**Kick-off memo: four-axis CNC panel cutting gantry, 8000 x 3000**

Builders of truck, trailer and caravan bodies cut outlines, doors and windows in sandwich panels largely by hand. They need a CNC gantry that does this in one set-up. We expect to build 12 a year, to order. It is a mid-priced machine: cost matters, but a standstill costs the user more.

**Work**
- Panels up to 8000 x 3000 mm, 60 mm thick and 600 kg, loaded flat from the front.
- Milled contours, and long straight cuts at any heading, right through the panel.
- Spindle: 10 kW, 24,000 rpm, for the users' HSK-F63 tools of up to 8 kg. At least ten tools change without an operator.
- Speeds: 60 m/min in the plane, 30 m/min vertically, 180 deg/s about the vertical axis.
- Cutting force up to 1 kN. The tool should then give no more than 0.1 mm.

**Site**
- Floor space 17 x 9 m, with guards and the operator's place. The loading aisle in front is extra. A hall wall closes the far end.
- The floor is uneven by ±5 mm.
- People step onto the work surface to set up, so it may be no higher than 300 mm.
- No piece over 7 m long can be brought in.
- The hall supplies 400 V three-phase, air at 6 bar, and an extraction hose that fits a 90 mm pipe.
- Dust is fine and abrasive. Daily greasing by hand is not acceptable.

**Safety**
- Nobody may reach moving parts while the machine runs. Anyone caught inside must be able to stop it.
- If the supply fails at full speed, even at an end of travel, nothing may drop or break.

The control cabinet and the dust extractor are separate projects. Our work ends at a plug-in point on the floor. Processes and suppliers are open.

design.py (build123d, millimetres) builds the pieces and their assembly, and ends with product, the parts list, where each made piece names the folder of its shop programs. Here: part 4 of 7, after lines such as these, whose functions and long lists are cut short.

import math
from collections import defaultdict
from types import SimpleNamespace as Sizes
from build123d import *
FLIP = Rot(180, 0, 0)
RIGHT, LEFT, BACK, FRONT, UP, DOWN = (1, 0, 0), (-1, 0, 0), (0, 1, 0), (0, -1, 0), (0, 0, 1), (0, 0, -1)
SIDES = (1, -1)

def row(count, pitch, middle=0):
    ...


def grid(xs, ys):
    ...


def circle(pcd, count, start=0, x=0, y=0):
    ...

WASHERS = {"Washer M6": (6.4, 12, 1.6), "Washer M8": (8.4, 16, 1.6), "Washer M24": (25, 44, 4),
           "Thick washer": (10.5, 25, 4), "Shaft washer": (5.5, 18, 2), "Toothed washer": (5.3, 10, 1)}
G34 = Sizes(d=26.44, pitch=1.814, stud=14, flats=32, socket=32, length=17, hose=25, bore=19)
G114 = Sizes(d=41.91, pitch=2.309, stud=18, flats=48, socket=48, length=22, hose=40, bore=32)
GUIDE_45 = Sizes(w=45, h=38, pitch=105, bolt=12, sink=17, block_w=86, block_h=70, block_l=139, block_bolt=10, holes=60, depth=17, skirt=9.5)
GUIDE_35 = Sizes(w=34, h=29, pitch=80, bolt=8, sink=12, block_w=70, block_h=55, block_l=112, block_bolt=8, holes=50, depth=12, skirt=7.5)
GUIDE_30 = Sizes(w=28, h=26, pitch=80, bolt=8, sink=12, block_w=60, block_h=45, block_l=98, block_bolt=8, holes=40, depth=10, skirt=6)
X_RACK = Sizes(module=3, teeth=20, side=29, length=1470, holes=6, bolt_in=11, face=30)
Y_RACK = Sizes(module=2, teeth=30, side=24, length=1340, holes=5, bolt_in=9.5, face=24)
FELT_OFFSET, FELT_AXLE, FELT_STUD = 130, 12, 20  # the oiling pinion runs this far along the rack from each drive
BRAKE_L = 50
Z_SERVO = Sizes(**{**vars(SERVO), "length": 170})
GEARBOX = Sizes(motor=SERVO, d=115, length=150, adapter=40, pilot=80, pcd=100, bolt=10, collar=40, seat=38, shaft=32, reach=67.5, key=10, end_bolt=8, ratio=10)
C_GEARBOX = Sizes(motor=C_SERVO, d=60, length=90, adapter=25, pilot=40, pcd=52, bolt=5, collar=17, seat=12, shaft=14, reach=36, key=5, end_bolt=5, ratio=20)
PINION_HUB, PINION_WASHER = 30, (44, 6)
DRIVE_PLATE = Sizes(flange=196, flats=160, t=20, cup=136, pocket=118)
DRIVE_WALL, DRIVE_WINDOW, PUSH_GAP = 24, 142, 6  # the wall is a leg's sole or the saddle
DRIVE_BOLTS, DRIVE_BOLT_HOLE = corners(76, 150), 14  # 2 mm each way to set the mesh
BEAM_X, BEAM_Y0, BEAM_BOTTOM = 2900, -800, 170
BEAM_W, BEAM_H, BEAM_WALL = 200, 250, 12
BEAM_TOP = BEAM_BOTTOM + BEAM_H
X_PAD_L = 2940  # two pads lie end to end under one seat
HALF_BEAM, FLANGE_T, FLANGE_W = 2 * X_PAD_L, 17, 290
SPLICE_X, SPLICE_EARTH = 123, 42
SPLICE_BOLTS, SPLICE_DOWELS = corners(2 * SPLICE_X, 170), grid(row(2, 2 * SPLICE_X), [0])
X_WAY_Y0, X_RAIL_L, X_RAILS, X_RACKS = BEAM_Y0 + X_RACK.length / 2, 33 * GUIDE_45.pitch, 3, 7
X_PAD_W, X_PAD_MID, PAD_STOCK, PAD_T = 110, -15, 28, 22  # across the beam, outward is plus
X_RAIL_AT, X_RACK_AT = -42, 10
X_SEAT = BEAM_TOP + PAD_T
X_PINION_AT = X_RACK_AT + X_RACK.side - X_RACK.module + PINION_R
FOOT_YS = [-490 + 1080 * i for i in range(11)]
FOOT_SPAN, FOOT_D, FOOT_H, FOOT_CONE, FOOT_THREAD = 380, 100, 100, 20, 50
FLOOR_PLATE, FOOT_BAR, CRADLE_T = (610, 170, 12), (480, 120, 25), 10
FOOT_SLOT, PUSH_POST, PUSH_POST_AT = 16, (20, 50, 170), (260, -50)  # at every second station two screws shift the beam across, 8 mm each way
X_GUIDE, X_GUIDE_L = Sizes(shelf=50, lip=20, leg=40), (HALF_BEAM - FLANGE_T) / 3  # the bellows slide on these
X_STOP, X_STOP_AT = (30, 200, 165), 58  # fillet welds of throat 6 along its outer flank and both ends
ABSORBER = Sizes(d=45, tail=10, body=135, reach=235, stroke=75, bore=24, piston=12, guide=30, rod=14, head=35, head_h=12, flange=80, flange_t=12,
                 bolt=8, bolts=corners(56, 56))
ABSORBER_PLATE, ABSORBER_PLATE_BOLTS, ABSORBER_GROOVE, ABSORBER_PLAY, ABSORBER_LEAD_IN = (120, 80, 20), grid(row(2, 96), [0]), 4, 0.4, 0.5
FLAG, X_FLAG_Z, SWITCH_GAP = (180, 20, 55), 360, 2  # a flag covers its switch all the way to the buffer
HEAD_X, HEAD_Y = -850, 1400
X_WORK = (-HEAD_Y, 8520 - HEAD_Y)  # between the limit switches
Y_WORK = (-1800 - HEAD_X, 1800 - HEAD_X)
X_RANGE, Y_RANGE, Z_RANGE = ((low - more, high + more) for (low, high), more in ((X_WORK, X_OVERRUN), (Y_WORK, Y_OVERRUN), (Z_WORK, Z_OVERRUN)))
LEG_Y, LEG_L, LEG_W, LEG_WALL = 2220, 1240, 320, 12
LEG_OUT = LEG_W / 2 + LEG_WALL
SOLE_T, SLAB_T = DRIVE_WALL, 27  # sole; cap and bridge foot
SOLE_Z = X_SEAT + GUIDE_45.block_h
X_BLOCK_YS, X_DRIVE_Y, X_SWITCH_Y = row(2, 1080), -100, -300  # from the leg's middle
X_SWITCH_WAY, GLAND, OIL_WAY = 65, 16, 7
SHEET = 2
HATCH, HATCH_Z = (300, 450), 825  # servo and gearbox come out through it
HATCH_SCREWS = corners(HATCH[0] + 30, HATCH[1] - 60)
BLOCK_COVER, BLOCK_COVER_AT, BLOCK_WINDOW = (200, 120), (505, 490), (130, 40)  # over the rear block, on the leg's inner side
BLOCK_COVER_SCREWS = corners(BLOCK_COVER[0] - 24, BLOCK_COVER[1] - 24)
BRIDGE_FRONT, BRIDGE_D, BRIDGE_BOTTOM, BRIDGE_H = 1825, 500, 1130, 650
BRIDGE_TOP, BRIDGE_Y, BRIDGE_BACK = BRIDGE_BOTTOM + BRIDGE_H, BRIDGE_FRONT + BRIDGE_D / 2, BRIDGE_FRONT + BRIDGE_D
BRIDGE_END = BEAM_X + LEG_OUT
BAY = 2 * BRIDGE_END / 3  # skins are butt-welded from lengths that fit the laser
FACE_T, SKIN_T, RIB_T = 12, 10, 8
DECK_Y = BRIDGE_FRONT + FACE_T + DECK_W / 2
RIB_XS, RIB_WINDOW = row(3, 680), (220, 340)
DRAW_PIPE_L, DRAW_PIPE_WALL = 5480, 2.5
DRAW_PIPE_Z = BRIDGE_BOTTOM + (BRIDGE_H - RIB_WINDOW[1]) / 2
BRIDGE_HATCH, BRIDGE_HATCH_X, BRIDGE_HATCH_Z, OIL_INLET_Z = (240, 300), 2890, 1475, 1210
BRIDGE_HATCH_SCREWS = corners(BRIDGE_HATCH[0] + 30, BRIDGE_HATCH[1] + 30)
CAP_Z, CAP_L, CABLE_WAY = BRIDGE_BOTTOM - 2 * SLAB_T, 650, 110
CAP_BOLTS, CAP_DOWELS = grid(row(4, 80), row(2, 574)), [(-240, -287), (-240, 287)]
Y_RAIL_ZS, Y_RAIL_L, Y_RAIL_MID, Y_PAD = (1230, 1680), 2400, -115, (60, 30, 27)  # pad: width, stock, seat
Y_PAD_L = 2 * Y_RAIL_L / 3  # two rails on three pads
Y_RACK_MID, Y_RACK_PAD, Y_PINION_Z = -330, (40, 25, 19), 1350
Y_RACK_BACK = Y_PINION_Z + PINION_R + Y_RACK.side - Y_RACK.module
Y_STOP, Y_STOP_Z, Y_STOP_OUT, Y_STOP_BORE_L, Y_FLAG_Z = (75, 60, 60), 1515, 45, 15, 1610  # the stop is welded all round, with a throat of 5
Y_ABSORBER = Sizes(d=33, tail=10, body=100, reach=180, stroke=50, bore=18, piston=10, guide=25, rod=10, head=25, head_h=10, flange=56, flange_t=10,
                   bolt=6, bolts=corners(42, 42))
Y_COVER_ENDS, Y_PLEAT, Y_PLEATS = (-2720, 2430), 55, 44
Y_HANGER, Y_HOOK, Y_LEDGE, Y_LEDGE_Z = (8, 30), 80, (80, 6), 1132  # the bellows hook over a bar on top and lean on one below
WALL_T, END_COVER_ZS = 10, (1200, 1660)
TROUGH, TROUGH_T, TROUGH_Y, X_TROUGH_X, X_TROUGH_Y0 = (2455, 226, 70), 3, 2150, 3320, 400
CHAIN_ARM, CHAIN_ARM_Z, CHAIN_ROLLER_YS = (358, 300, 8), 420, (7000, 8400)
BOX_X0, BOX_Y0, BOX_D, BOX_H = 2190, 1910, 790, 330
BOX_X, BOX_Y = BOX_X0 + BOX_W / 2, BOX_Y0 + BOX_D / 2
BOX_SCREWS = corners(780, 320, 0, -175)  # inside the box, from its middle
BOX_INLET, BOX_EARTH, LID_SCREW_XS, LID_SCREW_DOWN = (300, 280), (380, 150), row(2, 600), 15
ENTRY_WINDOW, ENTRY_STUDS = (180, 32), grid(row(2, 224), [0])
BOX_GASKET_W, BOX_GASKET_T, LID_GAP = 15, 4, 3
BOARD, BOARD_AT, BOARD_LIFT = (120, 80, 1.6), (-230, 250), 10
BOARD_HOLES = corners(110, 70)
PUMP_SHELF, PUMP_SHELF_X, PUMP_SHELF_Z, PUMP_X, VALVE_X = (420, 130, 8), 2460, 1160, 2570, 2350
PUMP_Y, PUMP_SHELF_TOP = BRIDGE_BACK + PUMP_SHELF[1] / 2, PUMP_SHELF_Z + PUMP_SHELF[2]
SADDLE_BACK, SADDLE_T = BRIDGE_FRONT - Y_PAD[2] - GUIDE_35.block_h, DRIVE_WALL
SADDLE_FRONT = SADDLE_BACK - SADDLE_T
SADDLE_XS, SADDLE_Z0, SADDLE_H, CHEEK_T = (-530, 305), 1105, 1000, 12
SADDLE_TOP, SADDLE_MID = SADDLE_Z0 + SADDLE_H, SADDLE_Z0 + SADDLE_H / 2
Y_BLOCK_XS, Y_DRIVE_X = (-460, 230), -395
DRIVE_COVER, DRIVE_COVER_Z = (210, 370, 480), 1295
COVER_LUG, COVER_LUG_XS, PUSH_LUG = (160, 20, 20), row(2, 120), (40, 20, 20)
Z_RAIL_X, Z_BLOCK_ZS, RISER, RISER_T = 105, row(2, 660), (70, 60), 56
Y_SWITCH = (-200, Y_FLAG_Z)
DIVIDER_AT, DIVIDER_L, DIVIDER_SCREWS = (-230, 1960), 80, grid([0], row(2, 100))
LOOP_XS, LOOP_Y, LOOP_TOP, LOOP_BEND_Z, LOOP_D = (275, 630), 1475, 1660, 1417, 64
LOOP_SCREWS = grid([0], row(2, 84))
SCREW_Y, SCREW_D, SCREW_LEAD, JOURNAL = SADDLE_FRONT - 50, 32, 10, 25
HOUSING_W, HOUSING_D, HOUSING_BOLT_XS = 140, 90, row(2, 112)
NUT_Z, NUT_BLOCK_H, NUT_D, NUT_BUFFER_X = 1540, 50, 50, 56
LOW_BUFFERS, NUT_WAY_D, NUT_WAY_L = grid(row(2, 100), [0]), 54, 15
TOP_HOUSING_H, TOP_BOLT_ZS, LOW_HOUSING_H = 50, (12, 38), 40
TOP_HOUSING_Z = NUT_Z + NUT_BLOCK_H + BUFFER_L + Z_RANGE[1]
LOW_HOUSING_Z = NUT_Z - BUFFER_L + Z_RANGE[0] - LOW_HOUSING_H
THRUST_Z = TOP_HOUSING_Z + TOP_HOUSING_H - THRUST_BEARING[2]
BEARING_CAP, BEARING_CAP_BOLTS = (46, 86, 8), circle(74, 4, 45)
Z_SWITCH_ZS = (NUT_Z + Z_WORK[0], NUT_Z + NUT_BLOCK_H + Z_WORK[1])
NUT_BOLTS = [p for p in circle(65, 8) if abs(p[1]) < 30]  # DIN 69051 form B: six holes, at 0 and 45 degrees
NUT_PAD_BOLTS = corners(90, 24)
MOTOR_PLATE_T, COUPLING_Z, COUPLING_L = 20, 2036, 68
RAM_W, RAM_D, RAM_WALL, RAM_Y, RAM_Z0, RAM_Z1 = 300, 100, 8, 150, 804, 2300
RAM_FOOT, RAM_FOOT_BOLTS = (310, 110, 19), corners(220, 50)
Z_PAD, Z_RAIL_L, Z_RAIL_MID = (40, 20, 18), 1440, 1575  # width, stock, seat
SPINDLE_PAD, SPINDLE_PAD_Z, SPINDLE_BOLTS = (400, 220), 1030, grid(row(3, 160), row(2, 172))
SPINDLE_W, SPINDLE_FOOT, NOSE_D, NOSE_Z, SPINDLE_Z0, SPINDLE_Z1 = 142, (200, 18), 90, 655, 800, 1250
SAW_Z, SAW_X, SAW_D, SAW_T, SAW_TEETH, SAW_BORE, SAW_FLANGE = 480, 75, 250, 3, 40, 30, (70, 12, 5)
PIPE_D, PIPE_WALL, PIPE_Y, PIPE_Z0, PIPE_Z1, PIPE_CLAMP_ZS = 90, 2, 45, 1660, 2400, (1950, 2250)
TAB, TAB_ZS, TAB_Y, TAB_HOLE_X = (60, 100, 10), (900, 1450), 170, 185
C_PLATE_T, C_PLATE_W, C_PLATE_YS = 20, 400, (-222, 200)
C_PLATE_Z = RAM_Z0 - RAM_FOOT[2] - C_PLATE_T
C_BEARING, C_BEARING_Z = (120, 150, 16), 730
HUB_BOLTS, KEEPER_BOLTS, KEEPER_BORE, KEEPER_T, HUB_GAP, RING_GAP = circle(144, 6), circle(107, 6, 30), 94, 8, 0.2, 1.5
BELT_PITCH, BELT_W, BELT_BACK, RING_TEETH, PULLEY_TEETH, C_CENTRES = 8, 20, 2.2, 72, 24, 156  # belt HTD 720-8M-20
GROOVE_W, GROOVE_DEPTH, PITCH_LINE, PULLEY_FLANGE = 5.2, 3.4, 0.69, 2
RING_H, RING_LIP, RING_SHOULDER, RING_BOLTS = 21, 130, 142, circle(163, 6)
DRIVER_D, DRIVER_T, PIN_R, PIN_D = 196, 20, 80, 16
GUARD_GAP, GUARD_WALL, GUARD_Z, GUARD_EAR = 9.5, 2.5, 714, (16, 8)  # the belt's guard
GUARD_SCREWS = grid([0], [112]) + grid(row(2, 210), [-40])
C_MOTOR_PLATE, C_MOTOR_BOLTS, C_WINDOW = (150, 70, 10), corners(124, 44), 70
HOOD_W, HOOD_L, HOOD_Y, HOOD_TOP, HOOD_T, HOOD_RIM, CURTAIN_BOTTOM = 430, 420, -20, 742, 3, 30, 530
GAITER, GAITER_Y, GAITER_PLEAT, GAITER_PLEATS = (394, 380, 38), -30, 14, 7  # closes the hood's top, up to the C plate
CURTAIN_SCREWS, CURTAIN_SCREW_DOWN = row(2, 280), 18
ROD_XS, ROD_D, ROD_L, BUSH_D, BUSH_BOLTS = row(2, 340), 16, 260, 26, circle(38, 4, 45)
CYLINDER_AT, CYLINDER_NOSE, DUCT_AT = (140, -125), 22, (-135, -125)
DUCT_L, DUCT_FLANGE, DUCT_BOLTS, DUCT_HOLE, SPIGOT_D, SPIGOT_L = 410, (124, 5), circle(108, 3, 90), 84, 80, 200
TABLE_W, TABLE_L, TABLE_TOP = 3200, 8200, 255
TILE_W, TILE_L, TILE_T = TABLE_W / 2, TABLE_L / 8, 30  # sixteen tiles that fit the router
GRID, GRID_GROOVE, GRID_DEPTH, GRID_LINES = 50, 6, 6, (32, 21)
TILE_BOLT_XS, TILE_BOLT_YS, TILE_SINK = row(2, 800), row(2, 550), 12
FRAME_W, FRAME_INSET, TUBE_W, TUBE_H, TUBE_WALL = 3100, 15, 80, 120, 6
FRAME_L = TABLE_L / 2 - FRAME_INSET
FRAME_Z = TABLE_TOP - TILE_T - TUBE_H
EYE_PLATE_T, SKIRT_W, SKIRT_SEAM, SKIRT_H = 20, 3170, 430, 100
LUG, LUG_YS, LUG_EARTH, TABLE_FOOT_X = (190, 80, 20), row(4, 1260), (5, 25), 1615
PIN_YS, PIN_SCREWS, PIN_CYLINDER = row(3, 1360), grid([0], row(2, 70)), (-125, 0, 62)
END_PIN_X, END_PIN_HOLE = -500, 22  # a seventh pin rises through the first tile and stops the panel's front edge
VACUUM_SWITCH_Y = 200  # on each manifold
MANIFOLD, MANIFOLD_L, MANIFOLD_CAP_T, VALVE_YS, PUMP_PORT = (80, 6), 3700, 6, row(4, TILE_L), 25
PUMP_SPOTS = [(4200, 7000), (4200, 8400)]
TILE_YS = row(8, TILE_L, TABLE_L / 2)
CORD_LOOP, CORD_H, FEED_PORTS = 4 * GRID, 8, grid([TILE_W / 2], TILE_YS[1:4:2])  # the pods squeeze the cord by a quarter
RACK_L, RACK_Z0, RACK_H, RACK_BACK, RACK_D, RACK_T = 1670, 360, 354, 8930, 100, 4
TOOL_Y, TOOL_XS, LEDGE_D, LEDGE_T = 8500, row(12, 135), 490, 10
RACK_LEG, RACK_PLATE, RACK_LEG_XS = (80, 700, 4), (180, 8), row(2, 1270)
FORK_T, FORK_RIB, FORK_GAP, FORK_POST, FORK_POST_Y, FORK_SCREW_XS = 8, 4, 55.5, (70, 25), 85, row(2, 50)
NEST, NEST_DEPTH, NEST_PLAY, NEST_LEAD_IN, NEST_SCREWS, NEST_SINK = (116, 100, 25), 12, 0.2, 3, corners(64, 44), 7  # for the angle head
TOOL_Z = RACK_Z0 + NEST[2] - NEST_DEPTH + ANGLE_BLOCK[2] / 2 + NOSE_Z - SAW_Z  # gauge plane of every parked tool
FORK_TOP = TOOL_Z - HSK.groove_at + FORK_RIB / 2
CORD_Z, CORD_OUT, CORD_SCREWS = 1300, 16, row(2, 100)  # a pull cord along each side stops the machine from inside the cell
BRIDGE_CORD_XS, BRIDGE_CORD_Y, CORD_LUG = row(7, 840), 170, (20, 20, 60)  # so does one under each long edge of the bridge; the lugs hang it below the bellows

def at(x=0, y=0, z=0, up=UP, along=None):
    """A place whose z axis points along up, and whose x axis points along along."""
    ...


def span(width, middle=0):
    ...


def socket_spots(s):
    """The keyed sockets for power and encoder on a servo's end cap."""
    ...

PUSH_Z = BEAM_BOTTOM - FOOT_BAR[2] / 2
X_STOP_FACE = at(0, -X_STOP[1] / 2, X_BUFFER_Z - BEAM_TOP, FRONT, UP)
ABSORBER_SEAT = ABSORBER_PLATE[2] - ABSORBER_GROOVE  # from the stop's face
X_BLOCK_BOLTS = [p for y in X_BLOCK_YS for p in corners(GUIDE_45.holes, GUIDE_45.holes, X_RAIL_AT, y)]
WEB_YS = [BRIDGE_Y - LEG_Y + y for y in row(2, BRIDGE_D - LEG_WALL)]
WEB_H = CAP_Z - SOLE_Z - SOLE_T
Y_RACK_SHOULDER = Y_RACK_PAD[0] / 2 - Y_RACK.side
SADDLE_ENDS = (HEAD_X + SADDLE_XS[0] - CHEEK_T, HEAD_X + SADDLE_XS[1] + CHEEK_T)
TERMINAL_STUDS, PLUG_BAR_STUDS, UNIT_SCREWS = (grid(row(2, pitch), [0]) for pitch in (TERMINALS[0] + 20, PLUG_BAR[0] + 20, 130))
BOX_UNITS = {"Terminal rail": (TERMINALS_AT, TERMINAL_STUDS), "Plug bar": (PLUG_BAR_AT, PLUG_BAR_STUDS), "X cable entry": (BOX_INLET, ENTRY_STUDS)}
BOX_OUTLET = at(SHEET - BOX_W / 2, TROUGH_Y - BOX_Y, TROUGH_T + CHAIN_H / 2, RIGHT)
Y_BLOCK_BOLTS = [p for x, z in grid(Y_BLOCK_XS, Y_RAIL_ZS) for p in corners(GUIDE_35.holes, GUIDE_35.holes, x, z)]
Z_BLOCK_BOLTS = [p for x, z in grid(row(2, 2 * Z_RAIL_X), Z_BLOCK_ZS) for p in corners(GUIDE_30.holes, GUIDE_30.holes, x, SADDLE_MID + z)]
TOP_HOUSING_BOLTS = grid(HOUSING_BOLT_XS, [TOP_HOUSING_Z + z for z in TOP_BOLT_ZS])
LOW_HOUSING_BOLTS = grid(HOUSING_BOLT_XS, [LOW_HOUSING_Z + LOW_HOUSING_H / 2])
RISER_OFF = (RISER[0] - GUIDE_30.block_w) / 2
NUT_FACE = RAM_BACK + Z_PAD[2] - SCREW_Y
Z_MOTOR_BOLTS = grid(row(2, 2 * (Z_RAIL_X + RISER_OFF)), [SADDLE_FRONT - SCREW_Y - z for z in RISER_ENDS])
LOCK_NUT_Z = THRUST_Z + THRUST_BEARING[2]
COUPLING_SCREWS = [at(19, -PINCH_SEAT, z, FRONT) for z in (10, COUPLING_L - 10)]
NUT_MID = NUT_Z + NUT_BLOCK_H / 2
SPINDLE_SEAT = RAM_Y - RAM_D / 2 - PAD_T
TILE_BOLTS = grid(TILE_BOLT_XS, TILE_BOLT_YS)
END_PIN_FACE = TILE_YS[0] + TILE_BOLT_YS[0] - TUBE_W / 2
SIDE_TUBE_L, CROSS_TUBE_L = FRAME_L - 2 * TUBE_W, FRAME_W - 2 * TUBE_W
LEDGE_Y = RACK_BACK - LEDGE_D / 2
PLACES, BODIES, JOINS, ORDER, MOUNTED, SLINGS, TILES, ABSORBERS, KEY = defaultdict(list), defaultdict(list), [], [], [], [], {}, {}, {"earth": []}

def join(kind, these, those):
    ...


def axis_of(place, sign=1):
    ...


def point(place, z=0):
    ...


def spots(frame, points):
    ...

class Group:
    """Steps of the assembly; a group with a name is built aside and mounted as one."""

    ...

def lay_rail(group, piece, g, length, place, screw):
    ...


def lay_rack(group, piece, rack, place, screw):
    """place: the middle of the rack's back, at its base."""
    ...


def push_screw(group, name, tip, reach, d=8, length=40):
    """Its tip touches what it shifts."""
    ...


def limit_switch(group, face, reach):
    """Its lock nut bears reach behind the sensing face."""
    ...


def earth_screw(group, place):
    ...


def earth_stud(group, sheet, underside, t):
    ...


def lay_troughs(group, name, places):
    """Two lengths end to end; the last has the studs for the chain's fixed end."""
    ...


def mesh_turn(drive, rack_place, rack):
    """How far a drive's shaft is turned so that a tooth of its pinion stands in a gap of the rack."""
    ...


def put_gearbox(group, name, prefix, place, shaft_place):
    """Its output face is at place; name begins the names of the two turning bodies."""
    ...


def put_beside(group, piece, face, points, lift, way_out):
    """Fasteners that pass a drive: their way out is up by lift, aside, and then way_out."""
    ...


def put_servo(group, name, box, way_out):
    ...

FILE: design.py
def rack_drive(wall, name, place, rack, rack_place, felt_spot, way_out):
    """Gearbox and pinion go in and out through the wall from the motor's side. place: the output face, with x pointing away from the rack."""
    group, axis, turning = Group(f"{name} drive", wall.body), name[0], f"{name} pinion"
    shaft, felt = (spot * Rot(0, 0, mesh_turn(spot, rack_place, rack)) for spot in (place, place * Pos(*felt_spot)))
    tip = shaft * Pos(0, 0, -GEARBOX.seat - PINION_HUB) * FLIP
    group.put("Drive plate", place)
    put_gearbox(group, name, "G", place, shaft)
    drive = KEY[name]
    group.screws("Screw M10x35", place * FLIP * Pos(0, 0, DRIVE_PLATE.t), circle(GEARBOX.pcd, 4, 45))
    drive.pinion, = group.put(f"{axis} pinion", shaft * Pos(0, 0, -GEARBOX.seat), way=axis_of(tip), travel=50, body=turning)
    group.put("Pinion washer", tip, travel=20, body=turning)
    group.screws("Sunk screw M8x20", tip * Pos(0, 0, PINION_WASHER[1]), body=turning)
    wall.mount(group, [axis_of(place, 175), way_out])
    flange = place * Pos(0, 0, DRIVE_WALL + DRIVE_PLATE.t)
    put_beside(wall, "Thick washer", flange, DRIVE_BOLTS, 52, way_out)
    put_beside(wall, "Screw M10x45", flange * Pos(0, 0, WASHERS["Thick washer"][2]), DRIVE_BOLTS, 95, way_out)  # class 12.9
    put_servo(wall, name, GEARBOX, way_out)
    _, drive.felt = wall.unit([(f"{axis} felt axle", felt), (f"{axis} felt pinion", felt * Pos(0, 0, -GEARBOX.seat), f"{name} felt")], axis_of(tip), 30)
    drive.felt_place = felt


def x_rack_place(side, i):
    return at(side * (BEAM_X + X_RACK_AT), X_WAY_Y0 + X_RACK.length * (i + 0.5), X_SEAT, UP, (0, -side, 0))


def screw_absorber_on(group, name, piece, a, seat, screw):
    """name: that of the plunger's body and joint."""
    case, plunger = group.unit([(f"{piece} case", seat), (f"{piece} plunger", seat, name)], axis_of(seat), 30)
    group.screws(screw, seat * Pos(0, 0, a.flange_t), a.bolts, travel=a.reach + 30)
    return Sizes(name=name, on=group.body, case=case, plunger=plunger, mouth=point(seat, a.body), inward=axis_of(seat, -1), stroke=a.stroke)


def put_absorber(main, side, end, face):
    """face: the X stop's, on the absorber's axis."""
    name, seat = f"{'right' if side > 0 else 'left'} {'rear' if end > 0 else 'front'} absorber", face * Pos(0, 0, ABSORBER_SEAT)
    main.put("Absorber plate", seat * FLIP, way=axis_of(seat), travel=20)
    main.screws("Screw M8x30", seat, ABSORBER_PLATE_BOLTS)
    ABSORBERS[side, end] = screw_absorber_on(main, name, "Absorber", ABSORBER, seat, "Screw M8x30")

def build_beam(main, side):
    """Two welded halves on their feet, bolted end to end, with rail, rack and absorbers."""
    x, splice, along = side * BEAM_X, BEAM_Y0 + HALF_BEAM, (0, -side, 0)
    closed = ABSORBER_SEAT + ABSORBER.reach - ABSORBER.stroke
    stops = {end: LEG_Y + X_RANGE[end > 0] + end * (LEG_L / 2 + closed) for end in SIDES}
    flange_copies, stop_faces = [], {}
    for end in (-1, 1):
        half, outward = Group(f"beam {side} {end}"), (0, end, 0)
        axis = at(x, splice, BEAM_BOTTOM + BEAM_H / 2, outward, (side, 0, 0))
        tube = half.put("Beam tube", axis * Pos(0, 0, FLANGE_T))
        flange_copies += half.put("Splice flange", axis, way=(0, -end, 0), weld=tube)
        KEY["beam end", side, end] = half.put("Beam end", at(x, splice + end * HALF_BEAM, BEAM_BOTTOM, outward, (-end, 0, 0)), weld=tube)
        for i in range(2):
            half.put("X rail pad", at(x + side * X_PAD_MID, splice + end * X_PAD_L * (i + 0.5), BEAM_TOP, UP, along), weld=tube)
        stop = at(x + side * X_STOP_AT, stops[end] + end * X_STOP[1] / 2, BEAM_TOP, UP, (end, 0, 0))
        half.put("X stop", stop, weld=tube)
        stop_faces[end] = stop * X_STOP_FACE
        flag = LEG_Y + X_SWITCH_Y + X_WORK[end > 0] + end * FLAG[0] / 2
        half.put("Switch flag", at(x + side * BEAM_W / 2, flag, X_FLAG_Z, (side, 0, 0)), weld=tube)
        for flank, y in grid(SIDES, row(3, X_GUIDE_L, splice + end * (HALF_BEAM + FLANGE_T) / 2)):
            half.put("X bellows guide", at(x + flank * BEAM_W / 2, y, BEAM_TOP - SHEET, UP, (0, -flank, 0)), way=(flank, 0, 0), weld=tube)
        ys = [y for y in FOOT_YS if (y - splice) * end > 0]
        bars = half.put("Foot bar", *[at(x, y, BEAM_BOTTOM - FOOT_BAR[2]) for y in ys], way=DOWN, weld=tube)
        cradles = half.put("Foot cradle", *[at(x, y + FOOT_BAR[1] / 2 + CRADLE_T, BEAM_BOTTOM, FRONT) for y in ys], way=DOWN, weld=tube)
        for bar, cradle in zip(bars, cradles):
            join("weld", [bar], [cradle])
        plates = main.put("Floor plate", *[at(x, y) for y in ys])
        MOUNTED.extend(plates)
        jacks = [(x + dx, y) for y in ys for dx in row(2, FOOT_SPAN)]
        for i, foot in enumerate(main.put("Foot", *spots(at(z=FLOOR_PLATE[2]), jacks))):
            join("weld", [foot], [plates[i // 2]])
        pushed = [(y, floor) for y, floor in zip(ys, plates) if y in FOOT_YS[::2]]
        for y, floor in pushed:
            main.put("Push post", *[at(x + flank * PUSH_POST_AT[0], y + PUSH_POST_AT[1], FLOOR_PLATE[2]) for flank in SIDES], weld=[floor])
        half.screws("Bolt M24x90", at(z=BEAM_BOTTOM), jacks, washer="Washer M24")
        half.screws("Nut M24", at(z=BEAM_BOTTOM - FOOT_BAR[2], up=DOWN), [(jack, -y) for jack, y in jacks], travel=90, washer="Washer M24")
        main.mount(half, UP, 700)
        for flank, (y, _) in grid(SIDES, pushed):
            tip = at(x + flank * FOOT_BAR[0] / 2, y + PUSH_POST_AT[1], PUSH_Z, (flank, 0, 0))
            push_screw(main, f"foot {side} {flank} {y}", tip, PUSH_POST_AT[0] + (PUSH_POST[0] - FOOT_BAR[0]) / 2, 16, 55)
    flanges = at(x, splice + FLANGE_T, BEAM_BOTTOM + BEAM_H / 2, BACK, (side, 0, 0))
    main.put("Dowel 16x50", *spots(flanges * Pos(0, 0, -FLANGE_T - 25), SPLICE_DOWELS), travel=60, press=flange_copies)
    for dx, dz in SPLICE_BOLTS:
        main.put("Screw M16x60", flanges * Pos(dx, dz), way=[(0, 65, 0), (side * dx, 0, 0)], travel=None)
    main.put("Nut M16", *spots(flanges * FLIP * Pos(0, 0, 2 * FLANGE_T), SPLICE_BOLTS), travel=30)
    earth_screw(main, flanges * Pos(SPLICE_X, side * SPLICE_EARTH))
    for i in range(X_RAILS):
        if i == 1:  # the blocks slide on while the rail's end is open
            blocks = [at(x + side * X_RAIL_AT, LEG_Y + y, X_SEAT, UP, BACK) for y in X_BLOCK_YS]
            main.put("X block", *blocks, way=BACK, travel=X_WAY_Y0 + X_RAIL_L + GUIDE_45.block_l - LEG_Y - X_BLOCK_YS[0], body="bridge")
        lay_rail(main, "X rail", GUIDE_45, X_RAIL_L, at(x + side * X_RAIL_AT, X_WAY_Y0 + X_RAIL_L * (i + 0.5), X_SEAT, UP, along), "Screw M12x40")
    racks = {i: lay_rack(main, "X rack", X_RACK, x_rack_place(side, i), "Screw M8x35") for i in range(X_RACKS)[::side]}  # each slanted end laps the last
    KEY["x rack", side], = racks[1]
    for end, face in stop_faces.items():
        put_absorber(main, side, end, face)


def build_table(main):
    mid_z = FRAME_Z + TUBE_H / 2
    across = lambda length, y: at(-length / 2, y, mid_z, RIGHT)
    for end in (-1, 1):
        frame, middle = Group(f"table {end}"), TABLE_L / 2 + end * FRAME_L / 2
        rows = [y for y in TILE_YS if (y - TABLE_L / 2) * end > 0]
        lengthwise = lambda x, length, z=mid_z: at(x, middle - length / 2, z, BACK, LEFT)
        sides = {-1: frame.put("Table pin tube", lengthwise(TUBE_W / 2 - FRAME_W / 2, SIDE_TUBE_L))}
        tubes = [across(CROSS_TUBE_L, y + dy) for y in rows for dy in TILE_BOLT_YS]
        cross = frame.put("Pin cross tube", tubes.pop(0), way=UP, weld=sides[-1]) if end < 0 else []
        cross += frame.put("Table cross tube", *tubes, way=UP, weld=sides[-1])
        sides[1] = frame.put("Table side tube", lengthwise(FRAME_W / 2 - TUBE_W / 2, SIDE_TUBE_L), way=RIGHT, weld=cross)
        eyes = []
        for way in (-1, 1):
            y = middle + way * (FRAME_L - TUBE_W) / 2
            tube = frame.put("Table end tube", across(FRAME_W, y), way=UP, weld=sides[1] + sides[-1])
            for side in SIDES:
                cap = at(side * FRAME_W / 2, y, mid_z, (side, 0, 0), (0, side, 0))
                frame.put("Eye plate", cap, weld=tube)
                eyes += [cap * Pos(0, 20, EYE_PLATE_T) * Rot(0, 0, 90)] * (way == end)
            if way == end:
                for piece, x in (("Long skirt", (SKIRT_SEAM - SKIRT_W / 2) / 2), ("Short skirt", (SKIRT_SEAM + SKIRT_W / 2) / 2)):
                    frame.put(piece, at(-end * x, y + end * TUBE_W / 2, FRAME_Z, (0, -end, 0), (end, 0, 0)), way=DOWN, weld=tube)
        lugs = {side: [at(side * (FRAME_W / 2 - TUBE_W + LUG[0] / 2), middle + y, FRAME_Z - LUG[2], UP, (side, 0, 0)) for y in LUG_YS] for side in SIDES}
        for side in SIDES:
            frame.put("Table lug", *lugs[side], way=DOWN, weld=sides[side])
        duct = at(0, sum(rows) / 4 - MANIFOLD_L / 2, FRAME_Z - MANIFOLD[0] / 2, BACK)
        manifold = frame.put("Manifold", duct, way=DOWN, weld=cross)
        for cap in (duct * FLIP, duct * Pos(0, 0, MANIFOLD_L)):
            frame.put("Manifold cap", cap, travel=30, weld=manifold)
        ports = duct * at(MANIFOLD[0] / 2, 0, MANIFOLD_L / 2, RIGHT)
        sockets = spots(ports, grid([0], VALVE_YS))
        frame.put("Valve socket", *sockets, travel=30, weld=manifold)
        frame.put("Pump socket", ports, travel=30, weld=manifold)
        valves, tail = [socket * Pos(0, 0, G34.length) * Rot(0, 0, 90) for socket in sockets], ports * Pos(0, 0, G114.length)
        frame.put("Zone valve", *valves, travel=30)
        frame.put("Pump tail", tail, travel=30)
        frame.put("Vacuum switch", ports * Pos(0, VACUUM_SWITCH_Y), travel=30)
        KEY["vacuum", end] = tail, valves
        earth_screw(frame, lugs[1][0 if end > 0 else -1] * Pos(*LUG_EARTH, LUG[2]))
        for eye in eyes:
            frame.put("Eye bolt", eye, travel=40)
        feet = grid(row(2, 2 * TABLE_FOOT_X), [middle + y for y in LUG_YS])
        MOUNTED.extend(frame.put("Table foot", *spots(at(), feet), way=DOWN, travel=80))
        frame.put("Nut M20", *spots(at(z=FRAME_Z), feet), travel=40)
        pins = [at(-FRAME_W / 2, middle + y, mid_z, LEFT, UP) for y in PIN_YS] + [at(END_PIN_X, END_PIN_FACE, mid_z, FRONT, UP)] * (end < 0)
        for pin in pins:
            frame.put("Stop pin", pin, way=UP)
            frame.screws("Screw M6x20", pin * Pos(0, 0, 12), PIN_SCREWS)
        main.mount(frame, UP, 700)
    bolts = []
    for x, y in grid(row(2, TILE_W), TILE_YS):
        tile, place = Group(f"tile {x} {y}"), at(x, y, TABLE_TOP - TILE_T)
        TILES[x > 0, TILE_YS.index(y)], = tile.put("Grid tile" if TILES else "Pin tile", place)
        tile.put("Hose tail", place * FLIP, travel=30)
        if (x, y) in FEED_PORTS:
            tile.put("Port distributor", place * Pos(0, 0, TILE_T), travel=30)
        else:
            tile.put("Port plug", place * Pos(0, 0, TILE_T - GRID_DEPTH), travel=30)
        main.mount(tile, UP, 200)
        bolts += [(x + dx, y + dy) for dx, dy in TILE_BOLTS]
    main.screws("Screw M6x25", at(z=TABLE_TOP - TILE_SINK), bolts)
    MOUNTED.extend(main.put("Vacuum pump", *spots(at(), PUMP_SPOTS)))  # they stand by their weight on rubber mounts


def build_rack(main):
    rack, under = Group("tool rack"), RACK_Z0 - LEDGE_T
    back = rack.put("Rack back", at(0, RACK_BACK, RACK_Z0 + RACK_H / 2, FRONT))
    ledge = rack.put("Rack ledge", at(0, LEDGE_Y, under), way=DOWN, weld=back)
    for x in RACK_LEG_XS:
        for piece, y, way, carried in (("Rack leg", RACK_BACK + RACK_LEG[0] / 2, BACK, back), ("Rack front leg", TOOL_Y, DOWN, ledge)):
            leg = rack.put(piece, at(x, y, RACK_PLATE[1]), way=way, weld=carried)
            MOUNTED.extend(rack.put("Rack plate", at(x, y), way=DOWN, weld=leg))
    # The angle head is parked in the nest at C = 180, with its pin to the front and its blade beside the ledge.
    nest, xs = at(TOOL_XS[0], TOOL_Y, RACK_Z0), TOOL_XS[1:]
    rack.put("Fork post", *[at(x, TOOL_Y + FORK_POST_Y, RACK_Z0) for x in xs], weld=ledge)
    forks = rack.put("Tool fork", *[at(x, TOOL_Y, FORK_TOP, DOWN, LEFT) for x in xs], way=UP, travel=30)
    rack.screws("Screw M6x20", at(0, TOOL_Y + FORK_POST_Y, FORK_TOP), [(x + dx, 0) for x in xs for dx in FORK_SCREW_XS], washer="Washer M6")
    rack.put("Head nest", nest, travel=30)
    rack.screws("Screw M6x16", nest * Pos(0, 0, NEST[2] - NEST_DEPTH - NEST_SINK), NEST_SCREWS)
    main.mount(rack, UP, 800)
    for fork, tool in zip(forks, main.put("Tool holder", *[at(x, TOOL_Y, TOOL_Z) for x in xs], way=FRONT, travel=80)):
        join("snap", [tool], [fork])


def build_leg(main, side):
    name, x, outward = "X right" if side > 0 else "X left", side * BEAM_X, (side, 0, 0)
    leg = Group(f"leg {side}", "bridge")
    sole = leg.put("Leg sole" if side > 0 else "Left leg sole", at(x, LEG_Y, SOLE_Z))
    KEY["sole", side], = sole
    webs = leg.put("Leg web", *[at(x, LEG_Y + y + LEG_WALL / 2, CAP_Z - WEB_H / 2, FRONT) for y in WEB_YS], way=UP, weld=sole)
    wall = lambda out: at(x + side * out * (LEG_W + LEG_WALL) / 2 - LEG_WALL / 2, LEG_Y, SOLE_Z, RIGHT)
    inner = leg.put("Leg inner side", wall(-1), way=(-side, 0, 0), weld=sole + webs)
    outer = leg.put("Leg outer side", wall(1), way=outward, weld=sole + webs)
    cap = leg.put("Leg cap", at(x, BRIDGE_Y, CAP_Z, UP, outward), way=UP, weld=inner + outer)
    knees = [at(x - side * LEG_OUT, LEG_Y + y - side * LEG_WALL / 2, CAP_Z, (0, side, 0), (-side, 0, 0)) for y in WEB_YS]
    leg.put("Leg knee", *knees, way=DOWN, weld=inner + cap)
    face = lambda y, z: at(x + side * LEG_OUT, LEG_Y + y, z, outward)
    if side > 0:
        leg.put("Chain arm", at(BRIDGE_END, LEG_Y, CHAIN_ARM_Z), way=RIGHT, weld=outer)
    leg.put("Dowel 16x50", *[at(x + side * dx, BRIDGE_Y + dy, CAP_Z + 2) for dx, dy in CAP_DOWELS], travel=60, press=cap)
    drive = at(x + side * X_PINION_AT, LEG_Y + X_DRIVE_Y, SOLE_Z, UP, outward)
    rack_drive(leg, name, drive, X_RACK, x_rack_place(side, 1), (0, side * FELT_OFFSET), (side * 400, 0, 0))  # through the hatch
    push_screw(leg, name, drive * at(DRIVE_PLATE.flats / 2, 0, SOLE_T + DRIVE_PLATE.t / 2, RIGHT), LEG_OUT - X_PINION_AT - DRIVE_PLATE.flats / 2)
    reach = LEG_OUT - BEAM_W / 2 - FLAG[2] - SWITCH_GAP
    KEY["x switch", side] = limit_switch(leg, face(X_SWITCH_Y, X_FLAG_Z) * Pos(0, 0, -reach), reach)
    leg.put("Gland", face(X_SWITCH_Y, SOLE_Z + X_SWITCH_WAY), travel=20)
    inside = at(x - side * LEG_OUT, LEG_Y + BLOCK_COVER_AT[0], BLOCK_COVER_AT[1], (-side, 0, 0))
    for piece, place, screws in (("Leg hatch", face(X_DRIVE_Y, HATCH_Z), HATCH_SCREWS), ("Block cover", inside, BLOCK_COVER_SCREWS)):
        leg.put(piece, place, travel=30)
        leg.screws("Button screw M6x12", place * Pos(0, 0, SHEET), screws)
    main.mount(leg, UP, 400)
    main.screws("Screw M10x40", at(x, LEG_Y, SOLE_Z + SOLE_T), [(side * dx, dy) for dx, dy in X_BLOCK_BOLTS], "bridge")


def y_rack_place(i):
    return at(Y_RACK_MID + (i - 1) * Y_RACK.length, BRIDGE_FRONT - Y_RACK_PAD[2], Y_RACK_BACK, FRONT, LEFT)


def build_bridge(main):
    bridge, mid_z = Group("bridge", "bridge"), BRIDGE_BOTTOM + BRIDGE_H / 2
    bays, front = row(3, BAY), lambda x, z, along=RIGHT: at(x, BRIDGE_FRONT, z, FRONT, along)
    faces, ribs, decks, backs = [], [], ([], []), []
    for x in bays:
        faces += bridge.put("Bridge face", at(x, BRIDGE_FRONT + FACE_T, mid_z, FRONT), way=FRONT, weld=faces[-1:])
    under = lambda x0, x1: [face for face, x in zip(faces, bays) if x0 < x + BAY / 2 and x1 > x - BAY / 2]
    for face, x in zip(faces, bays):
        ribs.append(bridge.put("Bridge rib", *[at(x + dx - RIB_T / 2, DECK_Y, mid_z, RIGHT) for dx in RIB_XS], way=BACK, travel=600, weld=[face]))
    duct = bridge.put("Draw pipe", at(-DRAW_PIPE_L / 2, DECK_Y, DRAW_PIPE_Z, RIGHT), travel=DRAW_PIPE_L + 100, weld=sum(ribs, []))
    for side, bay in ((-1, 0), (1, 2)):
        ribs[bay] += bridge.put("Bridge end", at(side * (BRIDGE_END - 20) - RIB_T / 2, DECK_Y, mid_z, RIGHT), way=BACK, travel=600, weld=[faces[bay]])
    kinds = (("Bridge end deck", "Bridge deck", "Bridge end deck"), ("Bridge deck", "Bridge deck", "Bridge box deck"))
    for level, z, way in ((0, BRIDGE_BOTTOM, DOWN), (1, BRIDGE_TOP - SKIN_T, UP)):
        for bay, x in enumerate(bays):
            place = at(x, DECK_Y, z, UP, LEFT if x < 0 else RIGHT)
            decks[level].extend(bridge.put(kinds[level][bay], place, way=way, weld=[faces[bay], *ribs[bay], *decks[level][-1:]]))
    for bay, x in enumerate(bays):
        place = at(x, BRIDGE_BACK - SKIN_T, mid_z, BACK, LEFT) if x < 0 else at(x, BRIDGE_BACK, mid_z, FRONT)
        backs += bridge.put("Bridge end back" if x else "Bridge back", place, way=BACK, weld=[decks[0][bay], decks[1][bay], *backs[-1:]])
    for side, bay in ((-1, 0), (1, 2)):
        bridge.put("Bridge foot", at(side * BEAM_X, BRIDGE_Y, BRIDGE_BOTTOM - SLAB_T, UP, (side, 0, 0)), way=DOWN, weld=[faces[bay], backs[bay]])
    bridge.put("Pump shelf", at(PUMP_SHELF_X, PUMP_Y, PUMP_SHELF_Z), way=BACK, weld=backs[-1:])
    for edge in SIDES:
        switch = at(0, BRIDGE_Y + edge * BRIDGE_CORD_Y, BRIDGE_BOTTOM - CORD_LUG[2], DOWN, (-edge, 0, 0))
        eyes = spots(switch, grid([x for x in BRIDGE_CORD_XS if x], CORD_SCREWS[1:]))
        KEY["bridge cord", edge] = switch, eyes
        for seat in eyes + spots(switch, grid([0], CORD_SCREWS)):
            bay = int((seat.position.X + BRIDGE_END) // BAY)
            bridge.put("Cord lug", seat * Pos(0, 0, -CORD_LUG[2]), weld=[decks[0][bay]])
    for x, z in grid(row(3, Y_PAD_L, Y_RAIL_MID), Y_RAIL_ZS):
        bridge.put("Y rail pad", front(x, z, LEFT), weld=under(*span(Y_PAD_L, x)))
    for x in row(3, Y_RACK.length, Y_RACK_MID):
        bridge.put("Y rack pad", front(x, Y_RACK_BACK + Y_RACK_SHOULDER, LEFT), weld=under(*span(Y_RACK.length, x)))
    stops = {}
    for end, side in enumerate((-1, 1)):
        x = SADDLE_ENDS[end] + Y_RANGE[end] + side * (Y_ABSORBER.reach - Y_ABSORBER.stroke + Y_STOP[2])
        stops[side] = at(x, BRIDGE_FRONT - Y_STOP_OUT, Y_STOP_Z, (-side, 0, 0), FRONT)
        bridge.put("Y stop", stops[side], way=FRONT, weld=under(x, x))
        x = HEAD_X + Y_SWITCH[0] + Y_WORK[end] + side * FLAG[0] / 2
        bridge.put("Switch flag", front(x, Y_FLAG_Z), weld=under(x, x))
    bridge.put("Y bellows hanger", at(sum(Y_COVER_ENDS) / 2, BRIDGE_FRONT + Y_HANGER[0] / 2, BRIDGE_TOP), weld=faces)
    bridge.put("Y bellows ledge", at(sum(Y_COVER_ENDS) / 2, BRIDGE_FRONT - Y_LEDGE[0] / 2, Y_LEDGE_Z), way=FRONT, weld=faces)
    wall_xs = (-BRIDGE_END, Y_COVER_ENDS[0] - WALL_T, Y_COVER_ENDS[1], BRIDGE_END - WALL_T)
    KEY["walls"] = [bridge.put("Bellows wall", at(x, BRIDGE_FRONT, BRIDGE_BOTTOM, RIGHT), way=FRONT, weld=under(x + 5, x + 5))[0] for x in wall_xs]
    troughs = lay_troughs(bridge, "y trough", [at(x, TROUGH_Y, BRIDGE_TOP) for x in row(2, -TROUGH[0], BOX_X0 - TROUGH[0] - 1)])
    for bay, trough in zip((1, 0), troughs):
        join("weld", [trough], decks[1][bay:bay + 2])
    for side, back in ((-1, backs[:1]), (1, backs[-1:])):
        bridge.put("Grommet", at(side * DRAW_PIPE_L / 2, DECK_Y, DRAW_PIPE_Z, (side, 0, 0)), travel=20, press=duct)
        bridge.put("Grommet", at(side * BRIDGE_HATCH_X, BRIDGE_BACK, OIL_INLET_Z, BACK), travel=20, press=back)
        hatch = at(side * BRIDGE_HATCH_X, BRIDGE_BACK, BRIDGE_HATCH_Z, BACK)
        bridge.put("Bridge hatch", hatch, travel=30)
        bridge.screws("Button screw M6x12", hatch * Pos(0, 0, SHEET), BRIDGE_HATCH_SCREWS)
    for piece, x in (("Lube pump", PUMP_X), ("Hood valve", VALVE_X)):
        bridge.put(piece, at(x, PUMP_Y, PUMP_SHELF_TOP), way=BACK)
        bridge.screws("Button screw M5x12", at(x, PUMP_Y, PUMP_SHELF_TOP + 6), UNIT_SCREWS)
    for edge in SIDES:
        switch, eyes = KEY["bridge cord", edge]
        bridge.put("Cord eye", *eyes, travel=15)
        bridge.put("Cord switch", switch, travel=20)
        bridge.screws("Button screw M5x12", switch * Pos(0, 0, 6), grid([0], CORD_SCREWS), travel=70)
    for x, z in grid(row(2, Y_RAIL_L, Y_RAIL_MID), Y_RAIL_ZS):
        lay_rail(bridge, "Y rail", GUIDE_35, Y_RAIL_L, front(x, z, LEFT) * Pos(0, 0, Y_PAD[2]), "Screw M8x30")
    KEY["y rack"] = [lay_rack(bridge, "Y rack", Y_RACK, y_rack_place(i), "Screw M8x25")[0] for i in range(3)][0]
    for side, stop in stops.items():
        name = f"{'right' if side > 0 else 'left'} Y absorber"
        KEY["y absorber", side] = screw_absorber_on(bridge, name, "Y absorber", Y_ABSORBER, stop * Pos(0, 0, Y_STOP[2]), "Screw M6x20")
    for x in Y_BLOCK_XS:
        places = [front(HEAD_X + x, z) * Pos(0, 0, Y_PAD[2]) for z in Y_RAIL_ZS]
        bridge.put("Y block", *places, way=RIGHT, travel=Y_RAIL_MID + Y_RAIL_L + 70 - HEAD_X - x, body="saddle")
    main.mount(bridge, UP, 300)
    for side in SIDES:
        main.screws("Screw M20x55", at(side * BEAM_X, BRIDGE_Y, BRIDGE_BOTTOM), CAP_BOLTS, "bridge")


def build_box(main):
    box, place = Group("bridge box", "bridge"), at(BOX_X, BOX_Y, BRIDGE_TOP)
    floor = place * Pos(0, 0, SHEET)
    shell = box.put("Bridge box", place)
    for way in (FRONT, BACK):
        wall = place * at(0, way[1] * (BOX_D / 2 - SHEET), 0, way, (-way[1], 0, 0))
        end = box.put("Bridge box end", wall, weld=shell)
        box.clinch(end, wall * Pos(0, BOX_H - LID_SCREW_DOWN) * FLIP, grid(LID_SCREW_XS, [0]))
    box.put("Standoff", *spots(place * Pos(*BOARD_AT), BOARD_HOLES), way=DOWN, travel=20, press=shell)
    board = place * Pos(*BOARD_AT, BOARD_LIFT)
    box.put("IO board", board, travel=350)
    box.screws("Screw M3x8", board * Pos(0, 0, BOARD[2]), BOARD_HOLES)
    for piece, (spot, studs) in BOX_UNITS.items():
        box.studs(shell, place * Pos(*spot), studs)
        box.put(piece, floor * Pos(*spot), travel=350)
        box.put("Nut M5", *spots(floor * Pos(*spot, 6), studs), travel=20)
    outlet = place * BOX_OUTLET
    box.studs(shell, outlet * Pos(0, 0, -SHEET), ENTRY_STUDS)
    box.put("Y cable entry", outlet, travel=20)
    box.put("Nut M5", *spots(outlet * Pos(0, 0, 6), ENTRY_STUDS), travel=15)
    KEY["box earth"] = earth_stud(box, shell, place * Pos(*BOX_EARTH), SHEET)
    main.mount(box, UP, 200)
    main.screws("Screw M8x12", floor, BOX_SCREWS, "bridge")
    main.put("Way grommet", at(BEAM_X, DECK_Y, BRIDGE_TOP + SHEET), travel=350, body="bridge", press=shell)
    lid, top = Group("box lid", "bridge"), place * Pos(0, 0, BOX_H + SHEET + LID_GAP) * FLIP
    lid.put("Box gasket", top * Pos(0, 0, SHEET), travel=40, glue=lid.put("Bridge box lid", top))
    main.mount(lid, UP, 60)
    for way in (FRONT, BACK):
        main.screws("Button screw M5x8", place * at(0, way[1] * (BOX_D / 2 + SHEET), BOX_H - LID_SCREW_DOWN, way), grid(LID_SCREW_XS, [0]), "bridge")


def head(x=0, y=0, z=0, up=UP, along=None):
    """A place counted from the spindle's axis."""
    return at(HEAD_X + x, HEAD_Y + y, z, up, along)


def close_bearing(unit, face):
    """A cap holds the outer ring, and a nut the inner one."""
    unit.put("Bearing cap", face)
    unit.screws("Screw M5x16", face * Pos(0, 0, BEARING_CAP[2]), BEARING_CAP_BOLTS)
    unit.put("Lock nut", face, body="Z screw")


def build_z_screw():
    unit, axis = Group("z screw", "saddle"), lambda z: at(HEAD_X, SCREW_Y, z)
    top = axis(NUT_Z + NUT_BLOCK_H)
    screw, nut = unit.unit([("Ball screw", axis(LOW_HOUSING_Z), "Z screw"), ("Ball nut", top, "ram")], UP)
    unit.put("Nut block", axis(NUT_Z), way=DOWN, travel=260, body="ram")
    unit.screws("Screw M8x25", top * Pos(0, 0, 12), NUT_BOLTS, "ram")
    upper, = unit.put("Z buffer", top * Pos(NUT_BUFFER_X, 0), travel=30, body="ram")
    lower, _ = unit.put("Buffer", *spots(axis(NUT_Z) * FLIP, LOW_BUFFERS), travel=30, body="ram")
    high, = unit.put("Top housing", axis(TOP_HOUSING_Z), travel=200)
    unit.unit([("Thrust bearing outer", axis(THRUST_Z)), ("Thrust bearing inner", axis(THRUST_Z), "Z screw")], UP)
    close_bearing(unit, axis(LOCK_NUT_Z))
    low, = unit.put("Low housing", axis(LOW_HOUSING_Z + LOW_HOUSING_H) * Rot(0, 180, 0), travel=80)
    unit.unit([("Float bearing outer", axis(LOW_HOUSING_Z)), ("Float bearing inner", axis(LOW_HOUSING_Z), "Z screw")], DOWN, 40)
    close_bearing(unit, axis(LOW_HOUSING_Z) * FLIP)
    KEY["Z"] = Sizes(screw=screw, nut=nut, stops=([lower, low], [upper, high]))
    return unit

def build_c_unit():
    unit, top, under = Group("c unit", "ram"), head(z=C_PLATE_Z + C_PLATE_T), head(z=C_BEARING_Z) * FLIP
    KEY["c plate"] = unit.put("C plate", head(z=C_PLATE_Z))
    unit.put("C hub", head(z=C_BEARING_Z), way=DOWN, travel=30)
    unit.screws("Screw M6x30", top, HUB_BOLTS)
    ring, = unit.put("C ring", head(z=C_BEARING_Z), way=DOWN, travel=40, body="C ring")
    unit.unit([("C bearing outer", head(z=C_BEARING_Z), "C ring"), ("C bearing inner", head(z=C_BEARING_Z))], DOWN, 30)
    unit.put("C keeper", under, travel=20)
    unit.screws("Screw M5x16", under * Pos(0, 0, KEEPER_T), KEEPER_BOLTS)
    drive, place = Group("c drive", "ram"), head(0, -C_CENTRES, C_PLATE_Z)
    drive.put("C motor plate", place * FLIP)
    put_gearbox(drive, "C", "C g", place, place)
    put_servo(drive, "C", C_GEARBOX, (0, 0, 150))
    drive.screws("Screw M5x12", place * FLIP * Pos(0, 0, C_MOTOR_PLATE[2] - 5.5), circle(C_GEARBOX.pcd, 4, 45))
    KEY["C"].pulley, = drive.put("C pulley", head(0, -C_CENTRES, C_BEARING_Z), way=DOWN, travel=40, body="C pinion")
    drive.screws("Screw M5x12", head(0, -C_CENTRES, C_BEARING_Z - PULLEY_FLANGE, DOWN), body="C pinion", washer="Shaft washer")
    unit.mount(drive, DOWN, 300)
    unit.screws("Screw M6x25", place * FLIP * Pos(0, 0, C_MOTOR_PLATE[2]), C_MOTOR_BOLTS, washer="Washer M6")
    KEY["C"].ring, KEY["C"].belt = ring, unit.copy("C belt", head(z=C_BEARING_Z + 0.5))
    unit.steps.append({"put": [KEY["C"].belt], "in_place": "wound"})  # the endless belt is slipped on from below while the drive is slack
    KEY["C"].driver, = unit.put("C driver", head(z=C_BEARING_Z - DRIVER_T), way=DOWN, travel=40, body="C ring")
    unit.screws("Screw M5x35", under * Pos(0, 0, DRIVER_T), RING_BOLTS, "C ring")
    unit.put("Belt guard", head(z=GUARD_Z, along=FRONT), way=DOWN, travel=70)
    unit.screws("Screw M5x16", head(z=C_PLATE_Z - GUARD_EAR[1], up=DOWN, along=LEFT), GUARD_SCREWS)
    for x in ROD_XS:
        unit.put("Hood bush", top * Pos(x, 0), travel=40)
        unit.screws("Screw M4x16", top * Pos(x, 0, 6), BUSH_BOLTS)
    cylinder = top * Pos(*CYLINDER_AT)
    KEY["hood"] = unit.unit([("Hood cylinder", cylinder), ("Hood piston", cylinder, "hood")], UP, 70)
    unit.put("Rod nut", head(*CYLINDER_AT, HOOD_TOP), way=DOWN, travel=30, body="hood")
    duct = Group("duct", "ram")
    flange = duct.put("Duct flange", top * Pos(*DUCT_AT))
    duct.put("Duct sleeve", top * Pos(*DUCT_AT, DUCT_FLANGE[1]), weld=flange)
    unit.mount(duct, UP, 40)
    unit.screws("Screw M5x16", top * Pos(*DUCT_AT, DUCT_FLANGE[1]), DUCT_BOLTS)
    return unit


def build_ram():
    ram, back, front = Group("ram", "ram"), RAM_Y + RAM_D / 2, RAM_Y - RAM_D / 2
    tube = ram.put("Ram tube", head(0, RAM_Y, RAM_Z0))
    ram.put("Ram foot", head(0, RAM_Y, RAM_Z0 - RAM_FOOT[2]), way=DOWN, weld=tube)
    ram.put("Ram lid", head(0, RAM_Y, RAM_Z1), weld=tube)
    pads = [head(side * Z_RAIL_X, back, Z_RAIL_MID, BACK, (0, 0, side)) for side in SIDES]
    ram.put("Z rail pad", *pads, weld=tube)
    ram.put("Nut pad", head(0, back, NUT_MID, BACK), weld=tube)
    ram.put("Spindle pad", head(0, front, SPINDLE_PAD_Z, FRONT, UP), weld=tube)
    for side in SIDES:
        ram.put("Shroud tab", *[head(side * (RAM_W + TAB[0]) / 2, TAB_Y + TAB[2], z, FRONT, (side, 0, 0)) for z in TAB_ZS], way=(side, 0, 0), weld=tube)
    for pad in pads:
        lay_rail(ram, "Z rail", GUIDE_30, Z_RAIL_L, pad * Pos(0, 0, Z_PAD[2]), "Screw M8x30")
    for z in Z_BLOCK_ZS:
        places = [head(side * Z_RAIL_X, back + Z_PAD[2], SADDLE_MID + z, BACK, UP) for side in SIDES]
        ram.put("Z block", *places, way=UP, travel=RAM_Z1 + 60 - SADDLE_MID - z, body="saddle")
    KEY["spindle"] = ram.unit([("Spindle case", head(z=NOSE_Z)), ("Spindle shaft", head(z=NOSE_Z), "spindle")], FRONT)
    ram.screws("Screw M10x35", head(0, SPINDLE_SEAT - SPINDLE_FOOT[1], SPINDLE_PAD_Z, FRONT, UP), SPINDLE_BOLTS)
    ram.mount(build_c_unit(), DOWN, 650)
    ram.screws("Screw M10x40", head(0, RAM_Y, C_PLATE_Z, DOWN), RAM_FOOT_BOLTS)
    clips = ram.put("Pipe clamp", *[head(0, PIPE_Y, z) for z in PIPE_CLAMP_ZS], way=FRONT, travel=30)
    ram.put("Dust pipe", head(0, PIPE_Y, PIPE_Z0), travel=650, clamp=clips)
    hood, place = Group("hood", "hood"), head(0, HOOD_Y, HOOD_TOP, DOWN, LEFT)
    tray_copy = hood.put("Hood tray", place)
    hood.put("Hood spigot", head(*DUCT_AT, HOOD_TOP), weld=tray_copy)
    rims = [head(x * HOOD_W / 2, HOOD_Y + y * HOOD_L / 2, HOOD_TOP - CURTAIN_SCREW_DOWN, (x, y, 0)) for x, y, _ in (FRONT, BACK, LEFT, RIGHT)]
    for rim in rims:
        hood.clinch(tray_copy, rim * FLIP * Pos(0, 0, HOOD_T), grid(CURTAIN_SCREWS, [0]))
    hood.put("Hood rod", *[head(x, 0, HOOD_TOP) for x in ROD_XS], travel=30)
    hood.screws("Screw M8x20", head(0, 0, HOOD_TOP - HOOD_T, DOWN), grid(ROD_XS, [0]))
    gaiter = hood.put("Hood gaiter", head(0, GAITER_Y, HOOD_TOP), travel=ROD_L + 10, glue=tray_copy + KEY["c plate"])  # hook-and-loop tape
    SLINGS.append([*gaiter, "ram", "hood"])
    hood.put("Hood curtain", head(0, HOOD_Y, HOOD_TOP), way=DOWN, travel=40)
    for rim in rims:
        hood.screws("Button screw M5x8", rim * Pos(0, 0, 2), grid(CURTAIN_SCREWS, [0]))
    ram.mount(hood, DOWN, 300)
    ram.put("Rod nut", head(*CYLINDER_AT, HOOD_TOP - HOOD_T, DOWN), travel=30, body="hood")
    gripper = ram.put("Tool gripper", head(z=NOSE_Z), way=DOWN, body="spindle")
    tool, arbor = Group("angle head", "C ring"), head(z=SAW_Z, up=RIGHT)
    _, shank, shaft = tool.unit([("Angle head case", head(z=NOSE_Z)), ("Angle head shank", head(z=NOSE_Z), "spindle"), ("Angle head arbor", arbor, "saw")], UP)
    tool.put("Saw blade", arbor * Pos(0, 0, SAW_X), travel=20, body="saw")
    tool.put("Saw flange", arbor * Pos(0, 0, SAW_X + SAW_T), travel=20, body="saw")
    tool.screws("Sunk screw M8x25", arbor * Pos(0, 0, SAW_X + SAW_T + SAW_FLANGE[1]), body="saw")
    ram.mount(tool, DOWN, 260)
    join("clamp", gripper, [shank])  # the drawbar's springs spread the gripper inside the taper, and air releases it
    KEY["saw"] = Sizes(shank=shank, arbor=shaft)
    return ram


COVER_RIMS = [at(HEAD_X + Y_DRIVE_X, SADDLE_FRONT - COVER_LUG[1] / 2, DRIVE_COVER_Z + way * DRIVE_COVER[1] / 2, (0, 0, way)) for way in SIDES]


def build_saddle(main):
    saddle = Group("saddle", "saddle")
    front = lambda x=0, z=0, along=RIGHT: at(HEAD_X + x, SADDLE_FRONT, z, FRONT, along)
    rear = lambda x=0, z=0: at(HEAD_X + x, SADDLE_BACK, z, BACK, LEFT)
    slab = saddle.put("Saddle plate", at(HEAD_X, SADDLE_BACK, SADDLE_Z0, FRONT))
    saddle.put("Z riser", *[front(side * (Z_RAIL_X + RISER_OFF), SADDLE_MID, (0, 0, -side)) for side in SIDES], weld=slab)
    cheeks = [saddle.put("Saddle cheek", at(x, BRIDGE_FRONT, BRIDGE_BOTTOM, RIGHT), way=way, weld=slab)[0]
              for x, way in ((SADDLE_ENDS[0], LEFT), (SADDLE_ENDS[1] - CHEEK_T, RIGHT))]
    shelf = at(HEAD_X, SADDLE_BACK, SADDLE_TOP)
    saddle.put("Saddle shelf", shelf, weld=cheeks)
    lug = at(HEAD_X + Y_DRIVE_X, SADDLE_FRONT - PUSH_LUG[1] / 2, Y_PINION_Z - DRIVE_PLATE.flats / 2 - PUSH_GAP, DOWN)
    saddle.put("Push lug", lug, way=FRONT, weld=slab)
    saddle.put("Cover lug", *[rim * Pos(0, 0, -SHEET - COVER_LUG[2]) for rim in COVER_RIMS], way=FRONT, weld=slab)
    saddle.mount(build_z_screw(), FRONT, 150)
    saddle.screws("Screw M10x110", front() * Pos(0, 0, HOUSING_D), TOP_HOUSING_BOLTS + LOW_HOUSING_BOLTS)
    axis = at(HEAD_X, SCREW_Y, SADDLE_TOP)
    coupling = saddle.put("Coupling", at(HEAD_X, SCREW_Y, COUPLING_Z), travel=100, body="Z screw", clamp=[KEY["Z"].screw])
    saddle.put("Z motor plate", axis)
    motor = axis * Pos(0, 0, MOTOR_PLATE_T)
    saddle.screws("Screw M8x35", motor, Z_MOTOR_BOLTS)
    brake = motor * Pos(0, 0, Z_SERVO.length)
    KEY["Z"].case, KEY["Z"].rotor, *_ = saddle.unit([("Z servo case", motor), ("Z servo rotor", motor, "Z screw"), ("Z servo brake", brake),
                                                     ("Z servo encoder", brake * Pos(0, 0, BRAKE_L))], UP, 80)
    KEY["Z"].sockets = spots(brake * Pos(0, 0, BRAKE_L + 1.6 * Z_SERVO.cap), socket_spots(Z_SERVO))
    join("clamp", coupling, [KEY["Z"].rotor])
    saddle.put("Screw M5x16", *[at(HEAD_X, SCREW_Y, COUPLING_Z) * screw for screw in COUPLING_SCREWS], travel=50, body="Z screw")
    saddle.screws("Screw M8x30", motor * Pos(0, 0, Z_SERVO.flange), circle(Z_SERVO.pcd, 4, 45))
    saddle.mount(build_ram(), FRONT, 300)
    saddle.screws("Screw M8x90", rear(), Z_BLOCK_BOLTS, washer="Washer M8")
    saddle.put("Screw M10x40", *spots(head(0, RAM_Y + RAM_D / 2 - RAM_WALL, NUT_MID, FRONT), NUT_PAD_BOLTS), travel=140, body="ram")
    drive = at(HEAD_X + Y_DRIVE_X, SADDLE_BACK, Y_PINION_Z, FRONT, DOWN)
    rack_drive(saddle, "Y", drive, Y_RACK, y_rack_place(0), (0, FELT_OFFSET), (0, -400, 0))
    push_screw(saddle, "Y", lug * Pos(0, 0, -PUSH_GAP), PUSH_GAP + PUSH_LUG[2])
    y = BRIDGE_FRONT - FLAG[2] - SWITCH_GAP
    KEY["y switch"] = limit_switch(saddle, at(HEAD_X + Y_SWITCH[0], y, Y_SWITCH[1], FRONT), y - SADDLE_FRONT)
    y = SCREW_Y + NUT_FACE + HOUSING_D + SWITCH_GAP
    KEY["low z switch"], KEY["z switch"] = (limit_switch(saddle, at(HEAD_X, y, z, BACK), SADDLE_BACK - y) for z in Z_SWITCH_ZS)
    saddle.put("Oil divider", rear(*DIVIDER_AT), travel=30)
    saddle.screws("Button screw M5x16", rear(*DIVIDER_AT) * Pos(0, 0, 6), DIVIDER_SCREWS)
    fitting = shelf * Pos(LOOP_XS[1], LOOP_Y - SADDLE_BACK) * FLIP
    saddle.put("Loop fitting", fitting, travel=30)
    saddle.screws("Button screw M5x12", fitting * Pos(0, 0, 5), LOOP_SCREWS)
    main.mount(saddle, FRONT, 500)
    main.screws("Screw M8x35", front(), Y_BLOCK_BOLTS, "saddle")
    KEY["cheeks"] = cheeks


def build_drive_cover(main):
    cover, middle = Group("drive cover", "saddle"), at(HEAD_X + Y_DRIVE_X, SADDLE_FRONT - DRIVE_COVER[2] / 2, DRIVE_COVER_Z)
    halves = cover.put("Drive cover half", middle * Pos(0, 0, -DRIVE_COVER[1] / 2))
    halves += cover.put("Drive cover half", middle * Rot(0, 180, 0) * Pos(0, 0, -DRIVE_COVER[1] / 2), way=(-1, 0, 1), travel=60, weld=halves)
    cover.put("Drive cover front", middle * at(0, -DRIVE_COVER[2] / 2, 0, FRONT), weld=halves)
    main.mount(cover, FRONT, DRIVE_COVER[2] + 20)
    for rim in COVER_RIMS:
        main.screws("Button screw M6x12", rim, grid(COVER_LUG_XS, [0]), "saddle")
